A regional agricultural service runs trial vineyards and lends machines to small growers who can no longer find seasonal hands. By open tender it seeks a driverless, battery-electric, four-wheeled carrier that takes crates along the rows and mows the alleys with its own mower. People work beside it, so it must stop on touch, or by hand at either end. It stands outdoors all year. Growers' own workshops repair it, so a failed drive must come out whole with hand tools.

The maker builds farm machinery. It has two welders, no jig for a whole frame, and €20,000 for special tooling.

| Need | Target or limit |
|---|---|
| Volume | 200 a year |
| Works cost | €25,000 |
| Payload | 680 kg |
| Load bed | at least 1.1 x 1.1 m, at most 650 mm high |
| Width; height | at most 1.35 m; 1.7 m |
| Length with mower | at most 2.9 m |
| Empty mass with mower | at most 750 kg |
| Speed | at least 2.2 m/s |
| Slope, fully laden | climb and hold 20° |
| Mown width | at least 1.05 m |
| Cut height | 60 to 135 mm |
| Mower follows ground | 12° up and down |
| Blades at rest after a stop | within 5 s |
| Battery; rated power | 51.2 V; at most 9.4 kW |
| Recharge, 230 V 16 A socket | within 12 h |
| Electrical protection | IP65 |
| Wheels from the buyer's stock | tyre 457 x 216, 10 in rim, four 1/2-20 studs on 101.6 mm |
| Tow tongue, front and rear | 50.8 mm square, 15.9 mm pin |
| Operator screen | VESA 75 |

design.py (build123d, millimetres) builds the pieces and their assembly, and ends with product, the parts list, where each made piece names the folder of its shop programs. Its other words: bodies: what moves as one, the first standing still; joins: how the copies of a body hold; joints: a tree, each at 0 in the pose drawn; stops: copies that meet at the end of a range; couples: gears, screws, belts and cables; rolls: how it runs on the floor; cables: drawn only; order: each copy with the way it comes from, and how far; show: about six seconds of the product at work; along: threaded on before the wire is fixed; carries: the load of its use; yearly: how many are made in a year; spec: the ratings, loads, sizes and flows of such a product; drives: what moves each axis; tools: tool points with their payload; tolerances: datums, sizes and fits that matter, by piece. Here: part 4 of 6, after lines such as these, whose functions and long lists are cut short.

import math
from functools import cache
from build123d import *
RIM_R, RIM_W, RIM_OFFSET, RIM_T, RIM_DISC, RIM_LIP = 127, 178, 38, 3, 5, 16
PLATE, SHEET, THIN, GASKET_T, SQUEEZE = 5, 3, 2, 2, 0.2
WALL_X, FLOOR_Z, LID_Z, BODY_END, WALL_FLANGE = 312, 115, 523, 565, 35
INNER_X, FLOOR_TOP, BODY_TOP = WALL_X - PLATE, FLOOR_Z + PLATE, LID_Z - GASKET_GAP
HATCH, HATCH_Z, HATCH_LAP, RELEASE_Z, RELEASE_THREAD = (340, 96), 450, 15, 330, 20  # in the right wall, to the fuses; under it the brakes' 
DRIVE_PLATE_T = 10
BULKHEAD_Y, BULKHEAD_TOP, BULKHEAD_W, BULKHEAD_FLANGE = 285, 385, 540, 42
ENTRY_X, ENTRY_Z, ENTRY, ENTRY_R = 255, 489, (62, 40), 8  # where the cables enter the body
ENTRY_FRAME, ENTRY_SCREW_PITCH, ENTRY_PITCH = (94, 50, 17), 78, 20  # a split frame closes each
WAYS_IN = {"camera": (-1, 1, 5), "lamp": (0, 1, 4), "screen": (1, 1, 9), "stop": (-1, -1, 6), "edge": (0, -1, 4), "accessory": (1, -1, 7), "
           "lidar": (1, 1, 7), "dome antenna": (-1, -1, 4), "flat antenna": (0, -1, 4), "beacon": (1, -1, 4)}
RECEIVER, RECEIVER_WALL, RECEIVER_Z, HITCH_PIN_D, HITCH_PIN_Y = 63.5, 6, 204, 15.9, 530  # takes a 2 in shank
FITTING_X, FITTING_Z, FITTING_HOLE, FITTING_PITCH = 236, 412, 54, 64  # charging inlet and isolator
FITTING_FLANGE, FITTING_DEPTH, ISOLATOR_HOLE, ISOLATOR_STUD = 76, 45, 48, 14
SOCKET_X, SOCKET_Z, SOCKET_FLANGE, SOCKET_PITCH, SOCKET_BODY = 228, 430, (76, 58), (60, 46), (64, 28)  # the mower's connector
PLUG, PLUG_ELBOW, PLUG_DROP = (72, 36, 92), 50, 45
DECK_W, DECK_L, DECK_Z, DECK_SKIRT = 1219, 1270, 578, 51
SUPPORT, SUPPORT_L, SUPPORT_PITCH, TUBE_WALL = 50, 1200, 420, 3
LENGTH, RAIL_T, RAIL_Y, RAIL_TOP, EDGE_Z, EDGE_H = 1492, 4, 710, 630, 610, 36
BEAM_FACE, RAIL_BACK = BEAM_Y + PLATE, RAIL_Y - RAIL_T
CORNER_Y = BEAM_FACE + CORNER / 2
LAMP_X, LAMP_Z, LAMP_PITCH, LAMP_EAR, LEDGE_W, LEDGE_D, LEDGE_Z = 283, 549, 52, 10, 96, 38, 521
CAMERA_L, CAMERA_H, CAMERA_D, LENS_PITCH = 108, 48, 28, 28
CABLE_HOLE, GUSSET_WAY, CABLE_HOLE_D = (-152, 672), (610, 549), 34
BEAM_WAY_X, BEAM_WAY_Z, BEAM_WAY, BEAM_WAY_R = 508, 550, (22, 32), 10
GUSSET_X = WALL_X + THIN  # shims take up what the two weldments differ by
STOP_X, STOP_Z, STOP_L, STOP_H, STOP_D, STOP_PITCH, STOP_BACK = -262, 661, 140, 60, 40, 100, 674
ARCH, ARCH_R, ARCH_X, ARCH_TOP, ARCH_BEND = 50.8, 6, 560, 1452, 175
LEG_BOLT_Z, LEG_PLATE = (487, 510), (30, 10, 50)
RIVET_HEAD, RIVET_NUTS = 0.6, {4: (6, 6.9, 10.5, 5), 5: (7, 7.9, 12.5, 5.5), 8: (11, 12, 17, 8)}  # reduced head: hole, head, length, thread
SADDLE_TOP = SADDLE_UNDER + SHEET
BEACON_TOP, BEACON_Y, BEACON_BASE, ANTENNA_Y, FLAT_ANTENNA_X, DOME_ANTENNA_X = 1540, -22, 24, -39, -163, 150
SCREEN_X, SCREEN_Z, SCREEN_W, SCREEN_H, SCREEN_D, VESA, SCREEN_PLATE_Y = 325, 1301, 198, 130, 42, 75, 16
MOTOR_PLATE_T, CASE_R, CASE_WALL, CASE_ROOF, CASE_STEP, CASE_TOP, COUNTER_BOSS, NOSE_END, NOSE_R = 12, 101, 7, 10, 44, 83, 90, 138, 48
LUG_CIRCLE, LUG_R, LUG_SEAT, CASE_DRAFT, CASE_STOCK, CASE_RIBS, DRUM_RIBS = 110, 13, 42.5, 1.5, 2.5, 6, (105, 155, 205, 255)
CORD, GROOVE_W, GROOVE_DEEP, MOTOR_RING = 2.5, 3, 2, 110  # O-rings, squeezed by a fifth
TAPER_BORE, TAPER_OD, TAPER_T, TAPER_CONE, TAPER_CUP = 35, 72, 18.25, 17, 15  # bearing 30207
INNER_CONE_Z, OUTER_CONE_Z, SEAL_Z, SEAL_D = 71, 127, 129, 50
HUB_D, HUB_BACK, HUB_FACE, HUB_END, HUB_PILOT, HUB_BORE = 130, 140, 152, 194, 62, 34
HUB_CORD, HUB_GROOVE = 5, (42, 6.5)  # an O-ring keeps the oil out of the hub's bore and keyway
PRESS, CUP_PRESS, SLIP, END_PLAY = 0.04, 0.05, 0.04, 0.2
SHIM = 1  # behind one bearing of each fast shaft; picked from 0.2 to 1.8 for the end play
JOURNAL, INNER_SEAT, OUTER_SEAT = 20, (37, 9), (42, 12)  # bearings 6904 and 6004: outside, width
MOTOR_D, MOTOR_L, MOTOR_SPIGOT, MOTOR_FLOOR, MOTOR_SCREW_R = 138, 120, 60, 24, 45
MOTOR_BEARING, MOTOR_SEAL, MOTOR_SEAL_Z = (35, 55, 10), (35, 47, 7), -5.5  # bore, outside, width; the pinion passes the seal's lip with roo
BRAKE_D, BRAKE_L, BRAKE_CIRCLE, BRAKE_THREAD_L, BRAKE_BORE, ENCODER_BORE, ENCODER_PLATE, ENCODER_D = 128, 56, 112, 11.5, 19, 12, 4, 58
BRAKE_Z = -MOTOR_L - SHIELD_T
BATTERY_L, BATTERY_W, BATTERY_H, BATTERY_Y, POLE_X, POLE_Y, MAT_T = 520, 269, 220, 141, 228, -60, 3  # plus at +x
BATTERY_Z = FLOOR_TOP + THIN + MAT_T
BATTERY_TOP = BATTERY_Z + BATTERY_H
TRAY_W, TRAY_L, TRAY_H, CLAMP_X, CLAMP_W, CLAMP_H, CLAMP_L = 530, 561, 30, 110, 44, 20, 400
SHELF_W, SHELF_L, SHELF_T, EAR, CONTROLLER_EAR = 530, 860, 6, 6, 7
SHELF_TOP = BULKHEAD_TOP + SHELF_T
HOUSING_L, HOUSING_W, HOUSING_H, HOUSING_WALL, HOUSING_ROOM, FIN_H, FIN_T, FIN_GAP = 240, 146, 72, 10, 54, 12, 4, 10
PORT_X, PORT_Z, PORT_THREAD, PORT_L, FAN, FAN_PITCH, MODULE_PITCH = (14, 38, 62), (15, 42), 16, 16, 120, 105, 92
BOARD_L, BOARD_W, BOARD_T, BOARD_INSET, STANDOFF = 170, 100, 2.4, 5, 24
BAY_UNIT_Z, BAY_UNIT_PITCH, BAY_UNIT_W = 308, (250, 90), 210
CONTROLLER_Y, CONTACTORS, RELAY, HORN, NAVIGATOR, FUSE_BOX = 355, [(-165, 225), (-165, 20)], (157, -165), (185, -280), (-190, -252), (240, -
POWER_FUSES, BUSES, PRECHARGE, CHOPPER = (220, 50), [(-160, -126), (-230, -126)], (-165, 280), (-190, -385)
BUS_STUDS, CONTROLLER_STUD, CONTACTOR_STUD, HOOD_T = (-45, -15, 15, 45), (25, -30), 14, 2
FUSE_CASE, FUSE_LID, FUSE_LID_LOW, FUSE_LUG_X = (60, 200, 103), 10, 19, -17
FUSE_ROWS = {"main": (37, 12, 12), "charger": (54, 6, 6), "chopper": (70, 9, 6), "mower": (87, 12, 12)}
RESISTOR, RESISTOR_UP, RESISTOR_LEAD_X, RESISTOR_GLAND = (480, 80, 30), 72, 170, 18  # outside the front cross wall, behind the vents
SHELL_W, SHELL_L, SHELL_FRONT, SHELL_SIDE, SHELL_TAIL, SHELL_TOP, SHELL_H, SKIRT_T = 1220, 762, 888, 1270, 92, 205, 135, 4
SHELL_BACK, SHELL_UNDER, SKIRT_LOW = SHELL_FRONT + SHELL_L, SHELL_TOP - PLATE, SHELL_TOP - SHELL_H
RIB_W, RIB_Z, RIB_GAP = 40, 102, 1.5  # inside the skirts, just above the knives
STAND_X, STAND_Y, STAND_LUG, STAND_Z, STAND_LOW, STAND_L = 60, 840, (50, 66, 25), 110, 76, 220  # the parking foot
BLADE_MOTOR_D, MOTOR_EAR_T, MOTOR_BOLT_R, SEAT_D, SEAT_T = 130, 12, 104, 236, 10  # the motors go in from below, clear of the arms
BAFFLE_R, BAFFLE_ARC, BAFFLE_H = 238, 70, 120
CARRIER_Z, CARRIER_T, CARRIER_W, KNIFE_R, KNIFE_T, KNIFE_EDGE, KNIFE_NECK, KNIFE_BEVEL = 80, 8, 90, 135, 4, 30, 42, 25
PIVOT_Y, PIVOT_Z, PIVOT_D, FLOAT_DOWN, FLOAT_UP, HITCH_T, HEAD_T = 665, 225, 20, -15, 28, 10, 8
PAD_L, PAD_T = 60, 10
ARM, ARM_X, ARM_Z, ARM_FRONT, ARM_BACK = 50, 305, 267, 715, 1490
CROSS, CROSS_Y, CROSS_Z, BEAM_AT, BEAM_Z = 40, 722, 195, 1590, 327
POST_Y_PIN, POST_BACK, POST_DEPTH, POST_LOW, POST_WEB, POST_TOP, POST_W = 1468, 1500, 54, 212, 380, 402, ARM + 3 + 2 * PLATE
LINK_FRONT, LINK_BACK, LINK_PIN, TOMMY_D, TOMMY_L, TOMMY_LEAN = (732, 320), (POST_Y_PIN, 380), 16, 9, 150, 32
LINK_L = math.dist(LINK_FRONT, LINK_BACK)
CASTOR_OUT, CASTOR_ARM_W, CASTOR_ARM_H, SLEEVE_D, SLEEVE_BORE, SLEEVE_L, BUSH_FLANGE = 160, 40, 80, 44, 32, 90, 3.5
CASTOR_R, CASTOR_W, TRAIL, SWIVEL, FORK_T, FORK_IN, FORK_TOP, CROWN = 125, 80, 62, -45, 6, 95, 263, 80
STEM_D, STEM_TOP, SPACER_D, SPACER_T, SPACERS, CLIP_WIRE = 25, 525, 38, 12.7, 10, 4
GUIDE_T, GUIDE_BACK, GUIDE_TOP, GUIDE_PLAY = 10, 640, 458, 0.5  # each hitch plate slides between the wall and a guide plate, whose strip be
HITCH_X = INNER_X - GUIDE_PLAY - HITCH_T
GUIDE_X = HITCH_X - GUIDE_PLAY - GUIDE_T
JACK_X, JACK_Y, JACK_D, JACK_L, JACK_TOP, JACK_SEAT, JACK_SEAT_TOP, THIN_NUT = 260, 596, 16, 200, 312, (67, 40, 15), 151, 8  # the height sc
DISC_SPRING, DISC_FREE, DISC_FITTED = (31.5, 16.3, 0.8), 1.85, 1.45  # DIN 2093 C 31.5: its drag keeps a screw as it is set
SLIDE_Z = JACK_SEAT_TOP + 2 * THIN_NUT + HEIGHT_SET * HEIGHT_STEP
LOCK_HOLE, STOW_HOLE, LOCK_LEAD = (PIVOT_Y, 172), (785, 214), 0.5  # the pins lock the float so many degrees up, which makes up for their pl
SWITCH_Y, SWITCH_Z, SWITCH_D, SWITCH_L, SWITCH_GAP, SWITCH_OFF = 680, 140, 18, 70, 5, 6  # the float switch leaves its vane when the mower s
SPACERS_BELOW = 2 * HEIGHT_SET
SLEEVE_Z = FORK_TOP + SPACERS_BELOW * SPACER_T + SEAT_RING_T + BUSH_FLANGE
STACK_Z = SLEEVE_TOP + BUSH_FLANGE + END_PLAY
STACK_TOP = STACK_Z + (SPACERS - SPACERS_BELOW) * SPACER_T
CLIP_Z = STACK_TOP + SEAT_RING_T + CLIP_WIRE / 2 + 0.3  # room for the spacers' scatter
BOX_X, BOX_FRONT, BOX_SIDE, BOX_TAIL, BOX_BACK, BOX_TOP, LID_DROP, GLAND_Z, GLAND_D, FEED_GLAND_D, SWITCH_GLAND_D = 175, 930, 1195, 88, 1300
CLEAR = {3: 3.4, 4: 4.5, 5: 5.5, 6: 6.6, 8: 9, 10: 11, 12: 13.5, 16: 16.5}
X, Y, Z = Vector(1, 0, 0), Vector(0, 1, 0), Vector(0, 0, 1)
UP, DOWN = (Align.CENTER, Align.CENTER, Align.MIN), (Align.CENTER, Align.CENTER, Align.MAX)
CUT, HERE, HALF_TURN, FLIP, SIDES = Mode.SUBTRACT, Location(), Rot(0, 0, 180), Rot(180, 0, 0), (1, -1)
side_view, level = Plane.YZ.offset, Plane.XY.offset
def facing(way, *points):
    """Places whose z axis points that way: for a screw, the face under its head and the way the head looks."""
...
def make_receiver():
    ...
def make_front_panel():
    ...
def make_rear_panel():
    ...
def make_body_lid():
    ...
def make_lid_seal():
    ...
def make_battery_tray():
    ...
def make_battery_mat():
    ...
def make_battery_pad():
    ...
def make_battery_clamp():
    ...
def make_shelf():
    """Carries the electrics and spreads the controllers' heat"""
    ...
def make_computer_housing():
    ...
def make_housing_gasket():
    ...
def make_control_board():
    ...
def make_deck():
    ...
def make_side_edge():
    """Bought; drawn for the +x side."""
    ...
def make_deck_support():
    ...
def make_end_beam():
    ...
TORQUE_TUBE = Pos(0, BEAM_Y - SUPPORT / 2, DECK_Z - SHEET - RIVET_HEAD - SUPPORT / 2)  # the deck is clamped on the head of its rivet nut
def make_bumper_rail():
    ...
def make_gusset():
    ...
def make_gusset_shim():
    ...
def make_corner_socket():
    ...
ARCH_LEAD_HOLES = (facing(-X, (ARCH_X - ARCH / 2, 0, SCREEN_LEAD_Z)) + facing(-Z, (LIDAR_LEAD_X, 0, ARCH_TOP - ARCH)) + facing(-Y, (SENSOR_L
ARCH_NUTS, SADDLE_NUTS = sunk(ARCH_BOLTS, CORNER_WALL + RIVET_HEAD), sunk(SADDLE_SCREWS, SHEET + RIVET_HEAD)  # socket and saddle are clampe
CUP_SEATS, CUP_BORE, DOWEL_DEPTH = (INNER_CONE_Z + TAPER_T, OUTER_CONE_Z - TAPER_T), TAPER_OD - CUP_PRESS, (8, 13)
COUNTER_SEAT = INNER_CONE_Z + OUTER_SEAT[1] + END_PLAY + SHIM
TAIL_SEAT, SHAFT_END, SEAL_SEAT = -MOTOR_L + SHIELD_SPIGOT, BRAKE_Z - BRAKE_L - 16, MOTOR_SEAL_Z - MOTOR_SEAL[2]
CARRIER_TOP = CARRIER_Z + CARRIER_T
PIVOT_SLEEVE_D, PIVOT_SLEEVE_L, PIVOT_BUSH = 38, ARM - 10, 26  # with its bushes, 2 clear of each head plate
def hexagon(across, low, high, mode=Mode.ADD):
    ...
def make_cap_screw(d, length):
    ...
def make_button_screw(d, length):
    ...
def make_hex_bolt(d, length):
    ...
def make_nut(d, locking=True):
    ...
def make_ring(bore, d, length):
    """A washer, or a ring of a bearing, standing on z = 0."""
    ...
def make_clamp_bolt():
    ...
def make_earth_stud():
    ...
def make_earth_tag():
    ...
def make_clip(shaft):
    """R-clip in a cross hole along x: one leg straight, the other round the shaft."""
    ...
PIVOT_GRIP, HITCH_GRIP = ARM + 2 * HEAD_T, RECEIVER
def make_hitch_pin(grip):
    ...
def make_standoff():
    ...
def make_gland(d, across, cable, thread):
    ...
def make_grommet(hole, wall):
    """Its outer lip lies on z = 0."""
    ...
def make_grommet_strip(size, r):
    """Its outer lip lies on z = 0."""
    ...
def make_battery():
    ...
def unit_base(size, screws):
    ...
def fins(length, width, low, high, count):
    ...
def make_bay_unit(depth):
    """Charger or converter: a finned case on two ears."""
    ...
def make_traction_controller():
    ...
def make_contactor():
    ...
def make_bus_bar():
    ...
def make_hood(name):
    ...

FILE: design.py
FUSE_BACK, FUSE_FACE = -(FUSE_CASE[0] + FUSE_LID) / 2, (FUSE_CASE[0] - FUSE_LID) / 2
# Each fuse's two studs, as y and row. The charger's fuse is linked to the main fuse's front stud, the chopper's to the mower fuse's
FUSE_STUDS = {"main": [(-30, "main"), (21, "main")], "mower": [(-30, "mower"), (21, "mower")], "charger": [(-60, "charger"), (-30, "charger")],
              "chopper": [(-60, "chopper"), (-30, "chopper")], "converter": [(50, "chopper"), (75, "charger")]}


def make_power_fuse_box():
    deep, long, high = FUSE_CASE
    links = [*FUSE_STUDS.values(), *[[FUSE_STUDS[a][0], FUSE_STUDS[b][1]] for a, b in (("main", "charger"), ("mower", "chopper"))]]
    with BuildPart() as box:
        block((deep, long + 36, EAR), (-FUSE_LID / 2, 0, 0), 5)
        drill(SHELF_UNITS["Power fuse box"][1], CLEAR[5], EAR)
        block(FUSE_CASE, (-FUSE_LID / 2, 0, 0))
        extrude(side_view(FUSE_FACE) * openings([(0, (high + FUSE_LID_LOW) / 2)], (long - 24, high - FUSE_LID_LOW - 8), 4), amount=8 - deep, mode=CUT)
        for pair in links:
            a, b = (Vector(y, FUSE_ROWS[row][0]) for y, row in pair)
            extrude(side_view(FUSE_BACK + 8) * slots([(a + b) / 2], (b - a).length + 12, 12, math.degrees(math.atan2(b.Y - a.Y, b.X - a.X))), amount=3)
            with Locations(*facing(X, *[(FUSE_BACK + 8, p.X, p.Y) for p in (a, b)])):
                Cylinder(4, 24, align=UP)
        for z, *cables in FUSE_ROWS.values():
            for j, d in zip((-1, 1), cables):  # glands
                mouth = facing(j * Y, (FUSE_LUG_X, j * (long / 2 + 16), z))
                with Locations(*mouth):
                    Cylinder(d / 2 + 3, 16, align=DOWN)
                drill(mouth, d, 28)
    return box.part


def make_power_fuse_lid():
    _, long, high = FUSE_CASE
    with BuildPart() as lid:
        extrude(side_view(FUSE_FACE) * openings([(0, (high + FUSE_LID_LOW) / 2)], (long, high - FUSE_LID_LOW), 6), amount=FUSE_LID)
        drill(facing(X, *[(FUSE_FACE + FUSE_LID, j * (long / 2 - 6), z) for j in SIDES for z in (FUSE_LID_LOW + 14, high - 14)]), 8, 3)  # its captive screws
    return lid.part


def make_braking_resistor():
    long, wide, high = RESISTOR
    with BuildPart() as resistor:
        unit_base((long, wide), RESISTOR_SCREWS)
        block((long - 40, wide, high - 8))
        fins(long - 40, wide, high - 8, high, 7)
        boss(RESISTOR_GLAND, -10, 0, (RESISTOR_LEAD_X, 0))
    return resistor.part


def make_float_switch():
    """Its face is at z = 0, and looks along +z."""
    with BuildPart() as switch:
        turn([(0, -SWITCH_L), (6, -SWITCH_L, 0.5), (6, 12 - SWITCH_L), (SWITCH_D / 2, 12 - SWITCH_L, 0.5), (SWITCH_D / 2, 0, 0.5), (0, 0)])
    return switch.part


def make_entry(name):
    """Two halves close round a slit grommet for each cable; the other ways have blind ones."""
    _, i, leads = ENTRIES[name]
    high = ENTRY_FRAME[2]
    with BuildPart() as entry:
        block(ENTRY_FRAME, radius=5)
        extrude(level(high) * openings([(k * ENTRY_PITCH, j * ENTRY_PITCH / 2) for k in (-1, 0, 1) for j in SIDES], (ENTRY_PITCH - 3, ENTRY_PITCH - 3), 1), amount=-1, mode=CUT)
        drill([Pos(k * ENTRY_SCREW_PITCH / 2, 0, high) for k in SIDES], CLEAR[5], high)
        for column, row, d in (WAYS_IN[cable] for cable in leads):
            drill([Pos(i * column * ENTRY_PITCH, -row * ENTRY_PITCH / 2, high)], d, high)
    return entry.part


def make_box_unit(base, body, screws):
    with BuildPart() as unit:
        unit_base(base, screws)
        block(body, radius=3)
    return unit.part


def make_horn():
    with BuildPart() as horn:
        unit_base((106, 22), SHELF_UNITS["Horn"][1])
        turn([(0, 0), (38, 0), (38, 28, 5), (22, 28), (20, 34), (0, 34)])
    return horn.part


def make_gpu_module():
    with BuildPart() as module:
        block((104, 104, 4), radius=4)
        block((76, 100, 16))
        drill(grid(MODULE_PITCH, MODULE_PITCH, 4), CLEAR[4], 4)
    return module.part


def make_port(name):
    """M12 panel socket: its poles, and the keys in the gap round them."""
    _, poles, keys = SOCKET_KINDS[name]
    with BuildPart() as port:
        hexagon(18, 0, 4)
        turn([(0, -HOUSING_WALL - 2), (PORT_THREAD / 2, -HOUSING_WALL - 2), (PORT_THREAD / 2, 2), (6, 2), (6, PORT_L, 0.5), (5, PORT_L), (5, PORT_L - 6), (4, PORT_L - 6), (4, PORT_L), (0, PORT_L)])
        drill(ring_of(poles, 2.7, PORT_L, 180 / poles), 1, 6)
        with Locations(*[Rot(0, 0, angle) * Pos(4.5, 0, PORT_L) for angle in keys]):
            Box(1.6, 1.4, 6, align=DOWN)
    return port.part


def make_release_socket():
    with BuildPart() as socket:
        hexagon(27, 0, 4)
        turn([(0, -28), (8.5, -28), (8.5, -10), (RELEASE_THREAD / 2, -10), (RELEASE_THREAD / 2, 4), (12.5, 4), (12.5, 18, 2), (0, 18)])
    return socket.part


def make_fan():
    with BuildPart() as fan:
        block((FAN, FAN, 25), radius=6)
        boss(FAN - 4, 0, 25, mode=CUT)
        boss(42, 0, 23)
        with Locations((0, 0, 1.5)):
            Box(FAN - 2, 6, 3)
            Box(6, FAN - 2, 3)
        with Locations(*[Rot(0, 0, 360 * k / 7) * Pos(37, 0, 14) * Rot(35, 0, 0) for k in range(7)]):
            Box(36, 24, 1.5)
        with Locations((0, 0, 24.25)):  # finger guard
            Box(FAN - 2, 3, 1.5)
            Box(3, FAN - 2, 1.5)
        for r in range(12, 56, 8):
            turn([(r, 23.5), (r + 2, 23.5), (r + 2, 25), (r, 25)])
        drill(grid(FAN_PITCH, FAN_PITCH, 25), CLEAR[4], 25)
    return fan.part


def make_inlet():
    """IEC 60309 inlet, its mouth turned down (+y) against rain."""
    with BuildPart() as inlet:
        block((FITTING_FLANGE, FITTING_FLANGE, EAR), radius=6)
        drill(grid(FITTING_PITCH, FITTING_PITCH, EAR), CLEAR[4], EAR)
        boss(FITTING_HOLE - 2, -FITTING_DEPTH, 0)
        block((44, 56, 40), (0, -4, 0), 8)
        with Locations(Pos(0, -26, 40) * Rot(-82, 0, 0)):
            Cylinder(26, 62, align=UP)
            with Locations((0, 0, 58)):
                Cylinder(27.5, 7, align=UP)
    return inlet.part


def make_isolator():
    with BuildPart() as isolator:
        turn([(0, -FITTING_DEPTH), (ISOLATOR_HOLE / 2 - 1, -FITTING_DEPTH), (ISOLATOR_HOLE / 2 - 1, 0), (FITTING_FLANGE / 2, 0), (FITTING_FLANGE / 2, EAR, 1), (27.5, EAR), (27.5, 20, 1), (25, 20), (25, 12), (0, 12)])
        drill(ring_of(3, FITTING_PITCH / 2, EAR, 90), CLEAR[4], EAR)
        for i in SIDES:
            boss(10, -FITTING_DEPTH - 17, -FITTING_DEPTH, (i * ISOLATOR_STUD, 0))
        boss(10, 0, 12, mode=CUT)
        boss(17, -5, 0, mode=CUT)
    return isolator.part


def make_isolator_knob():
    with BuildPart() as knob:
        boss(48, 12, 18)
        boss(10 - SLIP, -0.1, 12)  # spindle and its collar
        boss(16, -4, -0.1)
        block((46, 13, 18), (0, 0, 18), 5)
    return knob.part


def make_mower_socket():
    """Its back holds the crimps and their wire seals."""
    with BuildPart() as socket:
        block((*SOCKET_FLANGE, EAR), radius=5)
        block((*SOCKET_BODY, FITTING_DEPTH + 36), (0, 0, -FITTING_DEPTH), 8)
        drill(grid(*SOCKET_PITCH, EAR), CLEAR[4], EAR)
    return socket.part


def make_mower_plug():
    """Its cable leaves downward (+y)."""
    wide, high, long = PLUG
    with BuildPart() as plug:
        block((wide, high, long - EAR), (0, 0, EAR), 10)
        block((PLUG_ELBOW, PLUG_DROP, PLUG_ELBOW), (0, PLUG_DROP / 2, long - PLUG_ELBOW), 2)
        block((*SOCKET_BODY, 36), radius=8, mode=CUT)
        extrude(side_view(0) * outline([(-high / 2, 12), (-high / 2, 34), (-high / 2 - 6, 56), (-high / 2 - 9, 56), (-high / 2 - 4, 12)]), amount=12, both=True)  # latch
        drill(PLUG_GLAND, FEED_GLAND_D, 11)
    return plug.part


def make_accessory_socket():
    with BuildPart() as socket:
        block((64, 46, 24), radius=4)
        drill(ACCESSORY_SCREWS, CLEAR[4], 24)
    return socket.part


def make_accessory_cap():
    with BuildPart() as cap:
        block((34, 54, 30), (32 + 17, 0, 0), 5)
    return cap.part


def make_safety_edge():
    def section(less):
        low, high, y = EDGE_Z - EDGE_H / 2 + less, EDGE_Z + EDGE_H / 2 - less, LENGTH / 2 - less
        return outline([(RAIL_Y, low), (y, low, 15 - less), (y, high, 15 - less), (RAIL_Y, high)])

    cap = 28
    with BuildPart() as edge:
        extrude(side_view(0) * section(1), amount=DECK_W / 2, both=True)
        extrude(side_view(0) * section(0), amount=DECK_W / 2 - cap - 1.5, both=True)
        for i in SIDES:  # end caps
            extrude(side_view(i * DECK_W / 2) * section(0), amount=-i * cap)
        drill(sunk(EDGE_SCREWS, RAIL_T) + sunk(UPSTAND_SCREWS + STOP_PLATE_SCREWS, RAIL_T + SHEET), 5, 15)
    return edge.part


STOP_BUTTON_X, PUSH_BUTTON_X = -42, (-8, 24)


BUTTON_SEATS = [Pos(x, 0, STOP_D) for x in (STOP_BUTTON_X, *PUSH_BUTTON_X)]
STOP_GLAND, BUTTON_THREAD, STOP_GLAND_THREAD, STUB = Pos(STOP_L / 2, 0, STOP_D / 2) * Rot(0, 90, 0), 22, 16, 8


def make_stop_box():
    with BuildPart() as box:
        block((STOP_L, STOP_H, STOP_D), radius=9)
        fillet(box.edges().group_by(Axis.Z)[-1], 4)
        extrude(level(STOP_D - 8) * (openings([(0, 0)], (STOP_L + 2, STOP_H + 2), 10) - openings([(0, 0)], (STOP_L - 1.6, STOP_H - 1.6), 8.2)), amount=1, mode=CUT)  # the lid's seam
        drill([Pos(0, 0, SHEET) * p for p in STOP_BOX_SCREWS], 5, 15)
        drill(grid(STOP_L - 18, STOP_H - 18, STOP_D), 7, 3)  # the lid's screws
        drill(BUTTON_SEATS, BUTTON_THREAD, STUB + 1)
        drill([STOP_GLAND], STOP_GLAND_THREAD, STUB + 1)
    return box.part


def make_stop_button():
    with BuildPart() as button:
        turn([(0, 0), (13, 0), (13, 9), (20, 11), (20, 19, 3), (0, 22)])
        boss(BUTTON_THREAD, -STUB, 0)
    return button.part


def make_push_button():
    with BuildPart() as button:
        turn([(0, 0), (14, 0), (14, 7, 1.5), (10.5, 7), (10.5, 5), (0, 5)])
        boss(BUTTON_THREAD, -STUB, 0)
    return button.part


def make_stop_gland():
    with BuildPart() as gland:
        hexagon(22, 0, 6)
        turn([(0, 6), (10, 6), (10, 14), (6, 20), (0, 20)])
        boss(STOP_GLAND_THREAD, -STUB, 0)
    return gland.part


def make_lamp():
    with BuildPart() as lamp:
        extrude(slots([(0, 0)], 72, 36), amount=LAMP_EAR)
        boss(32, LAMP_EAR, LAMP_EAR + 6)
        drill([Pos(i * LAMP_PITCH / 2, 0, LAMP_EAR) for i in SIDES], CLEAR[5], LAMP_EAR)
    return lamp.part


def make_lamp_lens():
    with BuildPart() as lens:
        revolve(Plane.XZ * outline([(0, 0), (11, 0), (11, 7, 6), (0, 7)]), Axis.Z)
    return lens.part


def make_camera():
    with BuildPart() as camera:
        block((CAMERA_L, CAMERA_H, CAMERA_D), (0, 0, -CAMERA_D), 5)
        for k in (-1, 0, 1):
            lens = (k * LENS_PITCH, 0)
            boss(12, 0, 2, lens)
            boss(8, 1, 2, lens, CUT)
        drill(sunk(CAMERA_SCREWS, SHEET), 4, 9)
    return camera.part


def make_beacon_base():
    with BuildPart() as base:
        turn([(0, 0), (47, 0), (46, BEACON_BASE), (0, BEACON_BASE)])
        extrude(slots([(0, -14)], 122, 16), amount=4)
        drill(BEACON_SCREWS, CLEAR[4], 4)
    return base.part


def make_beacon_lens():
    high = BEACON_TOP - SADDLE_TOP
    with BuildPart() as lens:
        revolve(Plane.XZ * outline([(0, BEACON_BASE), (48, BEACON_BASE), (48, BEACON_BASE + 12, 2), (43, BEACON_BASE + 15), (41, high, 5), (0, high)]), Axis.Z)
    return lens.part


def make_flat_antenna():
    with BuildPart() as antenna:
        block((172, 58, 3), radius=12)
        loft([Pos(0, 0, z) * outline(mirrored([(x, -y), (x, y)]), 10) for x, y, z in ((80, 27, 3), (66, 21, 41))])
        fillet(antenna.edges().group_by(Axis.Z)[-1], 6)
        boss(12, -18, 0)
    return antenna.part


def make_dome_antenna():
    with BuildPart() as antenna:
        revolve(Plane.XZ * outline([(0, -18), (6, -18), (6, 0), (33, 0), (33, 24, 18), (7, 54, 8), (0, 54)]), Axis.Z)
    return antenna.part


LIDAR_PLUG = 52


def make_lidar():
    with BuildPart() as lidar:
        block((96, 38, 4), radius=4)
        block((65, 65, 28), (0, 0, 2), 6)
        for k in range(-3, 4):
            for j in SIDES:
                block((3, 6, 22), (k * 7, j * 32.5, 6), mode=CUT)  # cooling ribs
        boss(50, 30, 38)
        drill(LIDAR_SCREWS, CLEAR[3], 4)
        with Locations(Pos(-32.5, 0, 20) * Rot(0, -90, 0)):
            Cylinder(6, LIDAR_PLUG, align=UP)  # its plug, with the locking ring
            with Locations((0, 0, 4)):
                Cylinder(8, 14, align=UP)
    return lidar.part


def make_lidar_window():
    with BuildPart() as window:
        revolve(Plane.XZ * outline([(0, 38), (22, 38), (22, 64, 21), (0, 64)]), Axis.Z)
    return window.part


DISPLAY = (158, 90)


def make_screen():
    bezel = 14
    with BuildPart() as screen:
        block((SCREEN_W, SCREEN_H, bezel), (0, 0, SCREEN_D - bezel), 8)
        chamfer(screen.edges().group_by(Axis.Z)[-1], 3)
        block((SCREEN_W - 6, SCREEN_H - 8, SCREEN_D - bezel - 12), (0, 0, 12), 6)
        block((SCREEN_W - 14, SCREEN_H - 16, 12), radius=6)
        block((*DISPLAY, 3), (-4, 2, SCREEN_D - 3), mode=CUT)
        block((124, 16, SCREEN_D - 14), (0, -SCREEN_H / 2 - 2, 12), 4)  # plug panel, with its two catches
        for i in SIDES:
            block((16, 9, 3), (i * 50, -SCREEN_H / 2 - 5, SCREEN_D - 3), 2)
        for x in (-20, 8, 36):
            block((20, 14, 14), (x, -SCREEN_H / 2 - 14, 13), 3)  # plugs
        block((9, 30, 1), (86, -18, SCREEN_D - 1), 2, CUT)
        for p in grid(SCREEN_W - 22, SCREEN_H - 22, SCREEN_D):  # the bezel's screws
            drill([p], 8, 2)
            boss(5.5, SCREEN_D - 2, SCREEN_D - 0.5, (p.position.X, p.position.Y))
        drill([Pos(0, 0, SHEET) * p for p in SCREEN_SCREWS], 4, 10)
    return screen.part


def make_screen_glass():
    with BuildPart() as glass:
        block((DISPLAY[0] - 0.4, DISPLAY[1] - 0.4, 1.5), (-4, 2, SCREEN_D - 3))
    return glass.part


# ---------------------------------------------------------------- where every copy sits

def on_drives(*places):
    return each(DRIVES, places or [HERE])


def on_motors(*places):
    return each(UPRIGHT, places or [HERE])


def at_ends(*places):
    return each(ENDS, places or [HERE])


def on_arch(*places):
    return each([ARCH_FRAME], places or [HERE])


def up(z):
    return Pos(0, 0, z)


def behind(places, grip):
    """The nuts of those bolts."""
    return [place * FLIP for place in sunk(places, grip)]


def on_end_wall(x, y, z):
    """Stands on a wall that looks along +y, with its own y axis downward."""
    return Pos(x, y, z) * Rot(-90, 0, 0)


def wall_bolts(holes, thick):
    return [p for i in SIDES for p in facing(i * X, *[(i * (WALL_X + thick), y, z) for y, z in holes])]


def across(x, y, z):
    """On each side of the mower, looking outward."""
    return [Location(Plane((i * x, y, z), Z, i * X)) for i in SIDES]


CONES, BRAKE = [up(INNER_CONE_Z), up(OUTER_CONE_Z) * FLIP], up(BRAKE_Z) * FLIP
FITTING, PIVOTS = on_end_wall(-FITTING_X, BODY_END + SHEET, FITTING_Z), across(ARM_X, PIVOT_Y, PIVOT_Z)
HITCH_PIN = Location(Plane((-RECEIVER / 2, -HITCH_PIN_Y, RECEIVER_Z), Y, -X))
LINK_WAY = (Vector(0, *LINK_BACK) - Vector(0, *LINK_FRONT)).normalized()
LINKS = [Location(Plane(Vector(i * ARM_X, *LINK_FRONT) + LINK_WAY * LINK_L / 2, X, LINK_WAY)) for i in SIDES]
LINK_BODIES = [link * Rot(0, 0, i * TOMMY_LEAN - 90) for i, link in zip(SIDES, LINKS)]
LOCK_PINS = [Location(Plane((i * (ARM_X + PIVOT_GRIP / 2), *STOW_HOLE), Y, i * X)) for i in SIDES]
SLIDES, JACK_UNDER = each(JACKS, [up(SLIDE_Z)]), JACK_SEAT_TOP - JACK_SEAT[2]
SWITCH_FACE, SWITCH_NUT = HITCH_X - SWITCH_GAP, facing(X, (ARM_X - ARM / 2, SWITCH_Y, SWITCH_Z))
CONNECTOR = on_end_wall(SOCKET_X, BODY_END + SHEET, SOCKET_Z)
FRONT_POLE, REAR_POLE = POLE_Y - BATTERY_Y, POLE_Y + BATTERY_Y
POST_BOLTS = across(ARM_X + POST_W / 2, POST_Y_PIN, ARM_Z) + across(ARM_X + POST_W / 2, *LINK_BACK)
LINK_BOLTS = across(ARM_X + PIVOT_GRIP / 2, *LINK_FRONT)
SLEEVES = [castor * up(SLEEVE_Z) * turn_by for castor, turn_by in zip(CASTORS, (HERE, HALF_TURN))]
CASTOR_AXLES, FORK_OUT = each(FORKS, [CASTOR_AXLE]), FORK_IN / 2 + FORK_T
PORTS_UPWARD = [sorted(each([drive], OIL_PORTS), key=lambda port: port.position.Z) for drive in DRIVES]
PADS = [Pos(0, ARM_FRONT + PAD_L / 2, ARM_Z - ARM / 2 - PAD_T), Pos(0, ARM_FRONT, ARM_Z + (ARM - PAD_L) / 2) * Rot(90, 0, 0)]
BOARD, STAND = HOUSING * ROOF * up(STANDOFF), Pos(STAND_X, STAND_Y, 0)

AT = {
    "Floor": [HERE], "Side wall": [HALF_TURN * Pos(WALL_X, 0, 0)], "Hatch wall": [Pos(WALL_X, 0, 0)], "Drive plate": at_ends(Pos(INNER_X - DRIVE_PLATE_T, 0, 0), HALF_TURN * Pos(-INNER_X, 0, 0)),
    "Bulkhead": ENDS, "End frame": ENDS, "Receiver": at_ends(Pos(0, BULKHEAD_Y + PLATE, RECEIVER_Z)),
    "Front cross wall": [HALF_TURN], "Rear cross wall": [HERE], "Keel": ENDS, "Hatch": [HERE], "Hatch gasket": [HERE], "Hatch screw": HATCH_SCREWS, "Release socket": RELEASE_SOCKET,
    "Guide plate": [Pos(GUIDE_X, 0, 0), Pos(-GUIDE_X - GUIDE_T, 0, 0)], "Screw seat": each(JACKS, [up(JACK_UNDER + JACK_SEAT[2] / 2)]),
    "Braking resistor": [HALF_TURN * RESISTOR_SEAT], "Resistor screw with thread lock": each([HALF_TURN * RESISTOR_SEAT], RESISTOR_SCREWS),
    "Resistor nut": each([HALF_TURN * RESISTOR_SEAT], behind(RESISTOR_SCREWS, 2 * SHEET)),
    "Hitch pin": [HITCH_PIN], "Hitch clip": [HITCH_PIN * up(-HITCH_GRIP - 3)],
    "Front panel": [HALF_TURN], "Rear panel": [HERE], "Panel screw with thread lock": at_ends(*PANEL_SCREWS), "Body lid": [HERE], "Lid seal": [HERE], "Lid screw with thread lock": LID_SCREWS,
    "Inlet": [HALF_TURN * FITTING], "Inlet screw": each([HALF_TURN], INLET_SCREWS), "Inlet nut": each([HALF_TURN], behind(INLET_SCREWS, EAR + SHEET)),
    "Isolator": [FITTING], "Isolator knob": [FITTING], "Isolator screw": ISOLATOR_SCREWS, "Isolator nut": behind(ISOLATOR_SCREWS, EAR + SHEET),
    "Mower socket": [CONNECTOR], "Mower plug": [CONNECTOR], "Plug gland": each([CONNECTOR], PLUG_GLAND), "Socket screw": SOCKET_SCREWS, "Socket nut": behind(SOCKET_SCREWS, EAR + SHEET),
    **{name: [end * on_end_wall(i * ENTRY_X, BODY_END, ENTRY_Z)] for name, (end, i, _) in ENTRIES.items()}, "Entry screw": at_ends(*ENTRY_SCREWS),
    "Inlet hood": behind([HALF_TURN * FITTING], FITTING_DEPTH), "Isolator hood": behind([FITTING], FITTING_DEPTH),
    "Pole boot": [Pos(i * POLE_X, y, BATTERY_TOP) * Rot(0, 0, way) for i, y, way in ((-1, FRONT_POLE, 180), (-1, REAR_POLE, 180), (1, REAR_POLE, -90))],
    "Link boot": [Pos(POLE_X, FRONT_POLE, BATTERY_TOP)], "Controller hood": at_ends(Pos(0, CONTROLLER_Y + CONTROLLER_STUD[1], SHELF_TOP + 46)),
    **{f"{name} contactor hood": [Pos(*p, SHELF_TOP + 62)] for name, p in zip(("First", "Second"), CONTACTORS)},
    **{f"{name} hood": [Pos(*p, SHELF_TOP + 20)] for name, p in zip(("Plus", "Minus"), BUSES)}, "Power fuse lid": SHELF_UNITS["Power fuse box"][0],
    "Earth stud": [HALF_TURN * PANEL_EARTH], "Earth nut": [HALF_TURN * PANEL_EARTH * up(STUD_FLANGE + TAG_T)],
    "Earth tag": [HALF_TURN * EARTH, HALF_TURN * PANEL_EARTH * up(STUD_FLANGE)], "Earth screw with thread lock": [HALF_TURN * EARTH * up(TAG_T)],
    "Battery tray": [HERE], "Battery mat": [up(FLOOR_TOP + THIN)], "Battery": [Pos(0, -j * BATTERY_Y, BATTERY_Z) for j in SIDES],
    "Battery pad": at_ends(on_end_wall(0, TRAY_L / 2 - THIN - MAT_T, BATTERY_Z + 12), *[Pos(0, j * BATTERY_Y, 0) * Rot(0, 0, 90) * on_end_wall(0, BATTERY_L / 2, BATTERY_Z + 12) for j in SIDES]),
    "Clamp sleeve": [Pos(i * CLAMP_X, 0, BATTERY_Z) for i in SIDES], "Battery clamp": [Pos(i * CLAMP_X, 0, BATTERY_TOP) for i in SIDES], "Clamp bolt": CLAMP_BOLTS, "Clamp nut": behind(CLAMP_BOLTS, BATTERY_TOP + SHEET - FLOOR_Z),
    "Charger": [HALF_TURN * on_end_wall(0, BULKHEAD_Y + PLATE, BAY_UNIT_Z)], "Converter": [on_end_wall(0, BULKHEAD_Y + PLATE, BAY_UNIT_Z)], "Bay screw": at_ends(*BAY_SCREWS),
    "Shelf": [HERE], "Shelf screw": SHELF_SCREWS, **{name: frames for name, (frames, _) in (SHELF_UNITS | BOX_UNITS).items()}, "Unit screw": UNIT_SCREWS,
    "Standoff": each([HOUSING * ROOF], BOARD_HOLES), "Control board": [BOARD], "Board screw": each([BOARD * up(BOARD_T)], BOARD_HOLES),
    "Housing gasket": [up(SHELF_TOP)], "Computer housing": [HOUSING], "Housing screw": each([HOUSING], HOUSING_SCREWS),
    **{name: each([HOUSING], [SOCKETS[place] for place in places]) for name, (places, *_) in SOCKET_KINDS.items()},
    "Computer module": [HOUSING * ROOF], "Module screw": each([HOUSING], sunk(MODULE_SCREWS, -4)),
    "Fan": [HOUSING * up(HOUSING_H)], "Fan screw": each([HOUSING], sunk(FAN_SCREWS, -25)),

    "Deck": [HERE], "Side edge": ENDS, "Side edge screw": at_ends(*SIDE_EDGE_SCREWS), "Deck support": [Pos(0, k * SUPPORT_PITCH, DECK_Z - SHEET - SUPPORT / 2) for k in (-1, 0, 1)],
    "End beam": ENDS, "Bumper rail": ENDS, "Rail grommet": at_ends(Pos(*CABLE_HOLE, DECK_Z)), "Gusset": at_ends(Pos(GUSSET_X, 0, 0), Pos(-GUSSET_X - PLATE, 0, 0)),
    "Gusset shim": at_ends(Pos(WALL_X, 0, 0), Pos(-GUSSET_X, 0, 0)), "Gusset bolt with thread lock": at_ends(*wall_bolts(GUSSET_HOLES, THIN + PLATE)),
    "Beam grommet": at_ends(*[on_end_wall(i * BEAM_WAY_X, BEAM_FACE, BEAM_WAY_Z) for i in SIDES]),

    "Gusset grommet": [p for i in SIDES for p in facing(-i * X, (i * GUSSET_X, -GUSSET_WAY[0], GUSSET_WAY[1]))],
    "Corner socket": at_ends(*[Pos(i * ARCH_X, CORNER_Y, 0) for i in SIDES]), "Lamp ledge": at_ends(*[Pos(i * LAMP_X, BEAM_FACE, LEDGE_Z) for i in SIDES]),
    "Right torque tube": at_ends(TORQUE_TUBE), "Left torque tube": at_ends(TORQUE_TUBE), "Deck screw": DECK_SCREWS, "Deck nut": sunk(DECK_SCREWS, SHEET + RIVET_HEAD),
    "Tray bolt": at_ends(*TRAY_BOLTS), "Tray nut": at_ends(*behind(TRAY_BOLTS, PLATE + SHEET)),
    "Lamp": at_ends(*LAMPS), "Lamp lens": at_ends(*sunk(LAMPS, -LAMP_EAR - 6)), "Lamp screw": at_ends(*LAMP_SCREWS),
    "Camera tray": ENDS, "Camera guard": ENDS, "Camera": at_ends(*CAMERAS), "Camera screw": at_ends(*each(CAMERAS, CAMERA_SCREWS)),
    "Safety edge": ENDS, "Edge screw": at_ends(*EDGE_SCREWS), "Front upstand": [HALF_TURN], "Rear upstand": [HERE], "Stop plate": ENDS,
    "Upstand screw": at_ends(*UPSTAND_SCREWS, *STOP_PLATE_SCREWS), "Stop box": at_ends(STOP_BOX), "Stop box screw": at_ends(*each([STOP_BOX], STOP_BOX_SCREWS)),
    "Stop button": at_ends(STOP_BOX * BUTTON_SEATS[0]), "Push button": at_ends(*each([STOP_BOX], BUTTON_SEATS[1:])),
    "Stop gland": at_ends(STOP_BOX * STOP_GLAND),
    "Accessory socket": [HALF_TURN * ACCESSORY], "Accessory cap": [HALF_TURN * ACCESSORY], "Accessory screw": each([HALF_TURN * ACCESSORY], ACCESSORY_SCREWS),
    "Accessory nut": each([HALF_TURN * ACCESSORY], behind(ACCESSORY_SCREWS, 24 + SHEET)),

    "Arch": on_arch(), "Screen plate": on_arch(), "Arch grommet": on_arch(*ARCH_LEAD_HOLES), "Arch bolt with thread lock": on_arch(*ARCH_BOLTS), "Arch nut": on_arch(*ARCH_NUTS),
    "Leg plate": on_arch(*[Pos(i * ARCH_X, ARCH / 2 - TUBE_WALL - LEG_PLATE[1] / 2, 0) for i in SIDES]), "Leg bolt with thread lock": on_arch(*LEG_BOLTS),
    "Saddle nut": on_arch(*SADDLE_NUTS), "Beacon nut": on_arch(*each([BEACON], behind(BEACON_SCREWS, 4 + SHEET))),
    "Saddle": on_arch(), "Saddle screw with thread lock": on_arch(*SADDLE_SCREWS), "Beacon base": on_arch(BEACON), "Beacon lens": on_arch(BEACON), "Beacon screw": on_arch(*each([BEACON], BEACON_SCREWS)),
    "Flat antenna": on_arch(ANTENNAS[0]), "Dome antenna": on_arch(ANTENNAS[1]), "Antenna nut": on_arch(*behind(ANTENNAS, SHEET)),
    "Lidar": on_arch(LIDAR), "Lidar window": on_arch(LIDAR), "Lidar screw with thread lock": on_arch(*each([LIDAR], LIDAR_SCREWS)),
    "Screen": on_arch(SCREEN), "Screen glass": on_arch(SCREEN), "Screen screw": on_arch(*each([SCREEN], SCREEN_SCREWS)),

    **{name: DRIVES for name in ("Gear case", "Motor plate", "Axle", "Output gear", "Cone spacer", "Hub", "Motor shaft", "Rotor")}, **{name: UPRIGHT for name in ("Motor housing", "End shield", "Stator")},
    "Countershaft": on_drives(COUNTER), "First gear": on_drives(COUNTER), "Counter key": on_drives(COUNTER * key_place("counter")),
    "Gear key": on_drives(key_place("gear")), "Hub key": on_drives(key_place("hub")), "Brake key": on_drives(key_place("brake")),
    "Taper cone": on_drives(*CONES), "Taper cup": on_drives(*CONES), "Cup circlip": on_drives(*sunk(CONES, -TAPER_T)),
    "Hub seal": on_drives(up(SEAL_Z)), "Hub ring": on_drives(up(OUTER_CONE_Z + HUB_GROOVE[1] - HUB_CORD / 2 - 0.5)), "Motor seal": on_drives(up(MOTOR_SEAL_Z) * FLIP),
    "Bearing shim": on_drives(COUNTER * up(COUNTER_SEAT - SHIM)), "Shaft shim": on_drives(up(TAIL_SEAT)),
    **{f"{name} bearing {ring} ring": on_drives(place) for ring in ("inner", "outer") for name, place in (
        ("Plate", COUNTER * up(MOTOR_PLATE_T - INNER_SEAT[1])), ("Case", COUNTER * up(INNER_CONE_Z)), ("Motor", up(-MOTOR_FLOOR)), ("Tail", up(TAIL_SEAT - OUTER_SEAT[1])))},
    "Brake": on_motors(BRAKE), "Brake disc": on_drives(BRAKE), "Encoder": on_motors(BRAKE * up(BRAKE_L)), "Encoder ring": on_drives(BRAKE * up(BRAKE_L + 1)),
    "Brake screw with thread lock": on_motors(*BRAKE_SCREWS), "Shield screw": on_motors(*SHIELD_SCREWS), "Motor screw": on_drives(*MOTOR_SCREWS),
    "Case dowel": on_drives(*[Pos(*p, MOTOR_PLATE_T - DOWEL_DEPTH[0] + 0.5) for p in CASE_DOWELS]), "Case screw": on_drives(*[Pos(*p, LUG_SEAT) for p in CASE_SCREWS]),
    "Drive bolt with thread lock": on_drives(*[Pos(*p, LUG_SEAT) for p in CASE_LUGS]), "Motor gland": on_motors(ELBOW),
    "Breather": [ports[-1] for ports in PORTS_UPWARD], "Oil plug": [port for ports in PORTS_UPWARD for port in ports[:-1]],
    "Case ring": on_drives(up(MOTOR_PLATE_T - GROOVE_DEEP + CORD / 2)), "Motor ring": on_drives(up(GROOVE_DEEP - CORD / 2)),
    "Axle washer": on_drives(up(HUB_END)), "Axle nut": on_drives(up(HUB_END + 4)), "Wheel stud": on_drives(*STUDS),
    "Rim": on_drives(up(HUB_FACE)), "Wheel nut": on_drives(*sunk(STUDS, -RIM_DISC)),
    "Tyre": [Pos(p.position) * Rot(0, 90, 0) * FLIP for p in on_drives(up(HUB_FACE + RIM_OFFSET))],

    "Hitch plate": [Pos(HITCH_X, 0, 0), Pos(-HITCH_X - HITCH_T, 0, 0)], "Slide block": SLIDES, "Slide bolt with thread lock": each(SLIDES, SLIDE_BOLTS),
    "Height screw": each(JACKS, [up(JACK_TOP)]), "Collar nut": each(JACKS, [up(JACK_SEAT_TOP + k * THIN_NUT) for k in range(2)]),
    "Disc spring": each(JACKS, [up(JACK_UNDER + DISC_FREE - DISC_FITTED) * FLIP]), "Height screw nut": each(JACKS, [up(JACK_UNDER - DISC_FITTED) * FLIP]),
    "Lock pin": LOCK_PINS, "Lock clip": sunk(LOCK_PINS, PIVOT_GRIP + 3),
    "Float switch": facing(X, (SWITCH_FACE, SWITCH_Y, SWITCH_Z)), "Switch nut": SWITCH_NUT + behind(SWITCH_NUT, HEAD_T), "Switch gland": SWITCH_GLAND, "Switch gland nut": behind(SWITCH_GLAND, THIN),
    "Pivot sleeve": sunk(PIVOTS, PIVOT_SLEEVE_L / 2), "Pivot bush": each(PIVOTS, [turn_by * up(PIVOT_SLEEVE_L / 2) for turn_by in (HERE, FLIP)]),
    "Pivot bolt": sunk(PIVOTS, -PIVOT_GRIP / 2), "Pivot nut": behind(PIVOTS, PIVOT_GRIP / 2),
    "Float arm": [Pos(i * ARM_X, 0, ARM_Z) for i in SIDES], "Head plate": [Pos(i * (ARM_X + k * (ARM + HEAD_T) / 2) - HEAD_T / 2, 0, 0) for i in SIDES for k in (-1, 1)],
    "Stop pad": each([Pos(i * ARM_X, 0, 0) for i in SIDES], PADS), "Cross tube": [Pos(0, CROSS_Y, CROSS_Z)], "Foot": FEET, "Foot bolt with thread lock": each(FEET, FOOT_BOLTS), "Foot nut": each(FEET, behind(FOOT_BOLTS, PLATE + RAIL_T)),
    "Post": [Pos(i * ARM_X, 0, 0) for i in SIDES], "Post bolt": POST_BOLTS + LINK_BOLTS, "Post nut": behind(POST_BOLTS, POST_W) + behind(LINK_BOLTS, PIVOT_GRIP),
    "Link body": LINK_BODIES, "Tommy bar": each(LINK_BODIES, facing(X, (16, 0, 0))), "Ball end": each(LINKS, [turn_by * up(LINK_L / 2) for turn_by in (HERE, FLIP)]),
    "Castor arm": [castor * up(SLEEVE_Z + SLEEVE_L / 2) * turn_by for castor, turn_by in zip(CASTORS, (Rot(0, 0, 225) * FLIP, Rot(0, 0, -45)))],
    "Crossbeam": [Pos(0, BEAM_AT, BEAM_Z)], "Castor sleeve": SLEEVES, "Castor bush": each(SLEEVES, [up(SLEEVE_L), FLIP]),
    "Grease nipple": each(SLEEVES, facing(X, (SLEEVE_D / 2, 0, SLEEVE_L / 2))), "Fork": FORKS, "Stem": FORKS, "Stem clip": each(FORKS, [up(CLIP_Z)]),
    "Height spacer": each(FORKS, [up(FORK_TOP + k * SPACER_T if k < SPACERS_BELOW else STACK_Z + (k - SPACERS_BELOW) * SPACER_T) for k in range(SPACERS)]),
    "Seat ring": each(FORKS, [up(FORK_TOP + SPACERS_BELOW * SPACER_T), up(STACK_TOP)]),
    "Castor tyre": CASTOR_AXLES, "Castor rim": CASTOR_AXLES, "Castor span": CASTOR_AXLES, "Castor bolt": sunk(CASTOR_AXLES, -FORK_OUT), "Castor nut": behind(CASTOR_AXLES, FORK_OUT),
    "Shell top": [HERE], "Shell skirt": [HERE], "Front skirt": [Pos(0, SHELL_FRONT, SKIRT_LOW)],
    "Front rib": [Pos(0, SHELL_FRONT + SKIRT_T, RIB_Z)], "Side rib": [up(RIB_Z + PLATE / 2) * turn_by for turn_by in (HERE, Rot(0, 180, 0))],
    "Stand lug": [STAND * up(STAND_Z + STAND_LUG[2] / 2)], "Stand": [STAND * up(STAND_LOW)], "Stand nut": [STAND * up(STAND_Z + STAND_LUG[2])],
    "Baffle": [Pos(spindle.position) * up(SHELL_UNDER) * Rot(0, 0, middle - BAFFLE_ARC / 2) for spindle, middle in zip(SPINDLES, (-18, -90, 198))],
    "Motor seat": each(SPINDLES, [up(SHELL_UNDER - SEAT_T)]), **{name: SPINDLES for name in ("Blade motor", "Blade shaft", "Blade hub", "Blade carrier")},
    "Motor bolt with thread lock": each(SPINDLES, MOTOR_BOLTS), "Motor plug": each(SPINDLES, MOTOR_PLUG),
    "Blade key": each(SPINDLES, [key_place("blade")]), "Carrier bolt with thread lock": each(SPINDLES, CARRIER_BOLTS),
    "Blade washer": each(SPINDLES, [up(CARRIER_Z + 2) * FLIP]), "Blade bolt with thread lock": each(SPINDLES, [up(CARRIER_Z - 4) * FLIP]),
    "Knife": each(each(SPINDLES, KNIVES), [up(CARRIER_Z - KNIFE_T - 0.25)]), "Knife bolt": each(each(SPINDLES, KNIVES), [up(CARRIER_Z - KNIFE_T - 0.5) * FLIP]),
    "Knife nut": each(each(SPINDLES, KNIVES), [up(CARRIER_TOP)]),
    "Box wall": [HERE], "Box front": [HERE], "Box lid": [HERE], "Latch": sunk(LATCHES, -RIVET_HEAD), "Latch screw with thread lock": sunk(LATCH_NUTS, -RIVET_HEAD - THIN), "Latch nut": LATCH_NUTS,
    "Box gland": GLANDS, "Gland nut": behind(GLANDS, THIN), "Feed gland": FEED_GLAND, "Feed gland nut": behind(FEED_GLAND, THIN), "Box unit screw": BOX_UNIT_SCREWS,
}


def placed(name, piece):
    return [place * piece for place in AT[name]]


if __name__ == "__main__":
    assembly = Compound(children=[
        *placed("Floor", make_floor()),  # Floor
        *placed("Side wall", make_side_wall()),  # Side wall
        *placed("Hatch wall", make_hatch_wall()),  # Hatch wall
        *placed("Hatch", make_hatch()),  # Hatch
        *placed("Hatch gasket", make_hatch_gasket()),  # Hatch gasket
        *placed("Hatch screw", make_button_screw(5, 10)),  # Hatch screw
        *placed("Release socket", make_release_socket()),  # Release socket
        *placed("Guide plate", make_guide_plate()),  # Guide plate
        *placed("Screw seat", make_screw_seat()),  # Screw seat
        *placed("Drive plate", make_drive_plate()),  # Drive plate
        *placed("Bulkhead", make_bulkhead()),  # Bulkhead
        *placed("Front cross wall", make_front_cross_wall()),  # Front cross wall
        *placed("Rear cross wall", make_rear_cross_wall()),  # Rear cross wall
        *placed("Keel", make_keel()),  # Keel
        *placed("End frame", make_end_frame()),  # End frame
        *placed("Receiver", make_receiver()),  # Receiver
        *placed("Hitch pin", make_hitch_pin(HITCH_GRIP)),  # Hitch pin
        *placed("Hitch clip", make_clip(HITCH_PIN_D)),  # Hitch clip
        *placed("Front panel", make_front_panel()),  # Front panel
        *placed("Rear panel", make_rear_panel()),  # Rear panel
        *placed("Panel screw with thread lock", make_button_screw(5, 10)),  # Panel screw with thread lock
        *placed("Body lid", make_body_lid()),  # Body lid
        *placed("Lid seal", make_lid_seal()),  # Lid seal
        *placed("Lid screw with thread lock", make_button_screw(5, 8)),  # Lid screw with thread lock
        *placed("Inlet", make_inlet()),  # Inlet
        *placed("Inlet hood", make_hood("Inlet hood")),  # Inlet hood
        *placed("Inlet screw", make_cap_screw(4, 16)),  # Inlet screw
        *placed("Inlet nut", make_nut(4)),  # Inlet nut
        *placed("Isolator", make_isolator()),  # Isolator
        *placed("Isolator knob", make_isolator_knob()),  # Isolator knob
        *placed("Isolator hood", make_hood("Isolator hood")),  # Isolator hood
        *placed("Isolator screw", make_cap_screw(4, 16)),  # Isolator screw
        *placed("Isolator nut", make_nut(4)),  # Isolator nut
        *placed("Mower socket", make_mower_socket()),  # Mower socket
        *placed("Mower plug", make_mower_plug()),  # Mower plug
        *placed("Plug gland", make_gland(FEED_GLAND_D, 46, FEED_D, 10)),  # Plug gland
        *placed("Socket screw", make_cap_screw(4, 16)),  # Socket screw
        *placed("Socket nut", make_nut(4)),  # Socket nut
        *placed("Front left entry", make_entry("Front left entry")),  # Front left entry
        *placed("Front right entry", make_entry("Front right entry")),  # Front right entry
        *placed("Rear left entry", make_entry("Rear left entry")),  # Rear left entry
        *placed("Rear right entry", make_entry("Rear right entry")),  # Rear right entry
        *placed("Entry screw", make_cap_screw(5, 25)),  # Entry screw
        *placed("Earth stud", make_earth_stud()),  # Earth stud
        *placed("Earth nut", make_nut(5)),  # Earth nut
        *placed("Earth tag", make_earth_tag()),  # Earth tag
        *placed("Earth screw with thread lock", make_cap_screw(5, 8)),  # Earth screw with thread lock
        *placed("Battery tray", make_battery_tray()),  # Battery tray
        *placed("Battery mat", make_battery_mat()),  # Battery mat
        *placed("Battery", make_battery()),  # Battery
        *placed("Pole boot", make_hood("Pole boot")),  # Pole boot
        *placed("Link boot", make_hood("Link boot")),  # Link boot
        *placed("Battery pad", make_battery_pad()),  # Battery pad
        *placed("Clamp sleeve", make_ring(9, 2 * BATTERY_Y - BATTERY_W, BATTERY_H)),  # Clamp sleeve
        *placed("Battery clamp", make_battery_clamp()),  # Battery clamp
        *placed("Clamp bolt", make_clamp_bolt()),  # Clamp bolt
        *placed("Clamp nut", make_nut(8)),  # Clamp nut
        *placed("Charger", make_bay_unit(70)),  # Charger
        *placed("Converter", make_bay_unit(50)),  # Converter
        *placed("Bay screw", make_cap_screw(5, 12)),  # Bay screw
        *placed("Shelf", make_shelf()),  # Shelf
        *placed("Shelf screw", make_cap_screw(5, 12)),  # Shelf screw
        *placed("Traction controller", make_traction_controller()),  # Traction controller
        *placed("Controller hood", make_hood("Controller hood")),  # Controller hood
        *placed("Contactor", make_contactor()),  # Contactor
        *placed("First contactor hood", make_hood("First contactor hood")),  # First contactor hood
        *placed("Second contactor hood", make_hood("Second contactor hood")),  # Second contactor hood
        *placed("Power fuse box", make_power_fuse_box()),  # Power fuse box
        *placed("Power fuse lid", make_power_fuse_lid()),  # Power fuse lid
        *placed("Precharge resistor", make_box_unit((100, 40), (70, 40, 34), SHELF_UNITS["Precharge resistor"][1])),  # Precharge resistor
        *placed("Fuse box", make_box_unit((50, 96), (50, 66, 36), SHELF_UNITS["Fuse box"][1])),  # Fuse box
        *placed("Navigation unit", make_box_unit((120, 70), (90, 70, 40), SHELF_UNITS["Navigation unit"][1])),  # Navigation unit
        *placed("Bus bar", make_bus_bar()),  # Bus bar
        *placed("Plus hood", make_hood("Plus hood")),  # Plus hood
        *placed("Minus hood", make_hood("Minus hood")),  # Minus hood
        *placed("Safety relay", make_box_unit((60, 136), (60, 104, 50), SHELF_UNITS["Safety relay"][1])),  # Safety relay
        *placed("Horn", make_horn()),  # Horn
        *placed("Blade controller", make_box_unit((96, 150), (96, 120, 56), BOX_UNITS["Blade controller"][1])),  # Blade controller
        *placed("Fuse block", make_box_unit((140, 40), (108, 40, 34), BOX_UNITS["Fuse block"][1])),  # Fuse block
        *placed("Brake chopper", make_box_unit((110, 60), (82, 60, 36), SHELF_UNITS["Brake chopper"][1])),  # Brake chopper
        *placed("Braking resistor", make_braking_resistor()),  # Braking resistor
        *placed("Resistor screw with thread lock", make_cap_screw(5, 16)),  # Resistor screw with thread lock
        *placed("Resistor nut", make_nut(5, False)),  # Resistor nut
        *placed("Unit screw", make_cap_screw(5, 12)),  # Unit screw
        *placed("Standoff", make_standoff()),  # Standoff
        *placed("Control board", make_control_board()),  # Control board
        *placed("Board screw", make_cap_screw(3, 8)),  # Board screw
        *placed("Housing gasket", make_housing_gasket()),  # Housing gasket
        *placed("Computer housing", make_computer_housing()),  # Computer housing
        *placed("Housing screw", make_cap_screw(5, 80)),  # Housing screw
        *placed("Power socket", make_port("Power socket")),  # Power socket
        *placed("CAN socket", make_port("CAN socket")),  # CAN socket
        *placed("Load socket", make_port("Load socket")),  # Load socket
        *placed("Signal socket", make_port("Signal socket")),  # Signal socket
        *placed("Data socket", make_port("Data socket")),  # Data socket
        *placed("Computer module", make_gpu_module()),  # Computer module
        *placed("Module screw", make_cap_screw(4, 10)),  # Module screw
        *placed("Fan", make_fan()),  # Fan
        *placed("Fan screw", make_cap_screw(4, 30)),  # Fan screw
        *placed("Deck", make_deck()),  # Deck
        *placed("Deck support", make_deck_support()),  # Deck support
        *placed("Side edge", make_side_edge()),  # Side edge
        *placed("Side edge screw", make_button_screw(5, 16)),  # Side edge screw
        *placed("End beam", make_end_beam()),  # End beam
        *placed("Bumper rail", make_bumper_rail()),  # Bumper rail
        *placed("Rail grommet", make_grommet(CABLE_HOLE_D, RAIL_T)),  # Rail grommet
        *placed("Gusset", make_gusset()),  # Gusset
        *placed("Gusset shim", make_gusset_shim()),  # Gusset shim
        *placed("Beam grommet", make_grommet_strip(BEAM_WAY, BEAM_WAY_R)),  # Beam grommet
        *placed("Gusset bolt with thread lock", make_hex_bolt(10, 25)),  # Gusset bolt with thread lock
        *placed("Gusset grommet", make_grommet(CABLE_HOLE_D, PLATE)),  # Gusset grommet
        *placed("Corner socket", make_corner_socket()),  # Corner socket
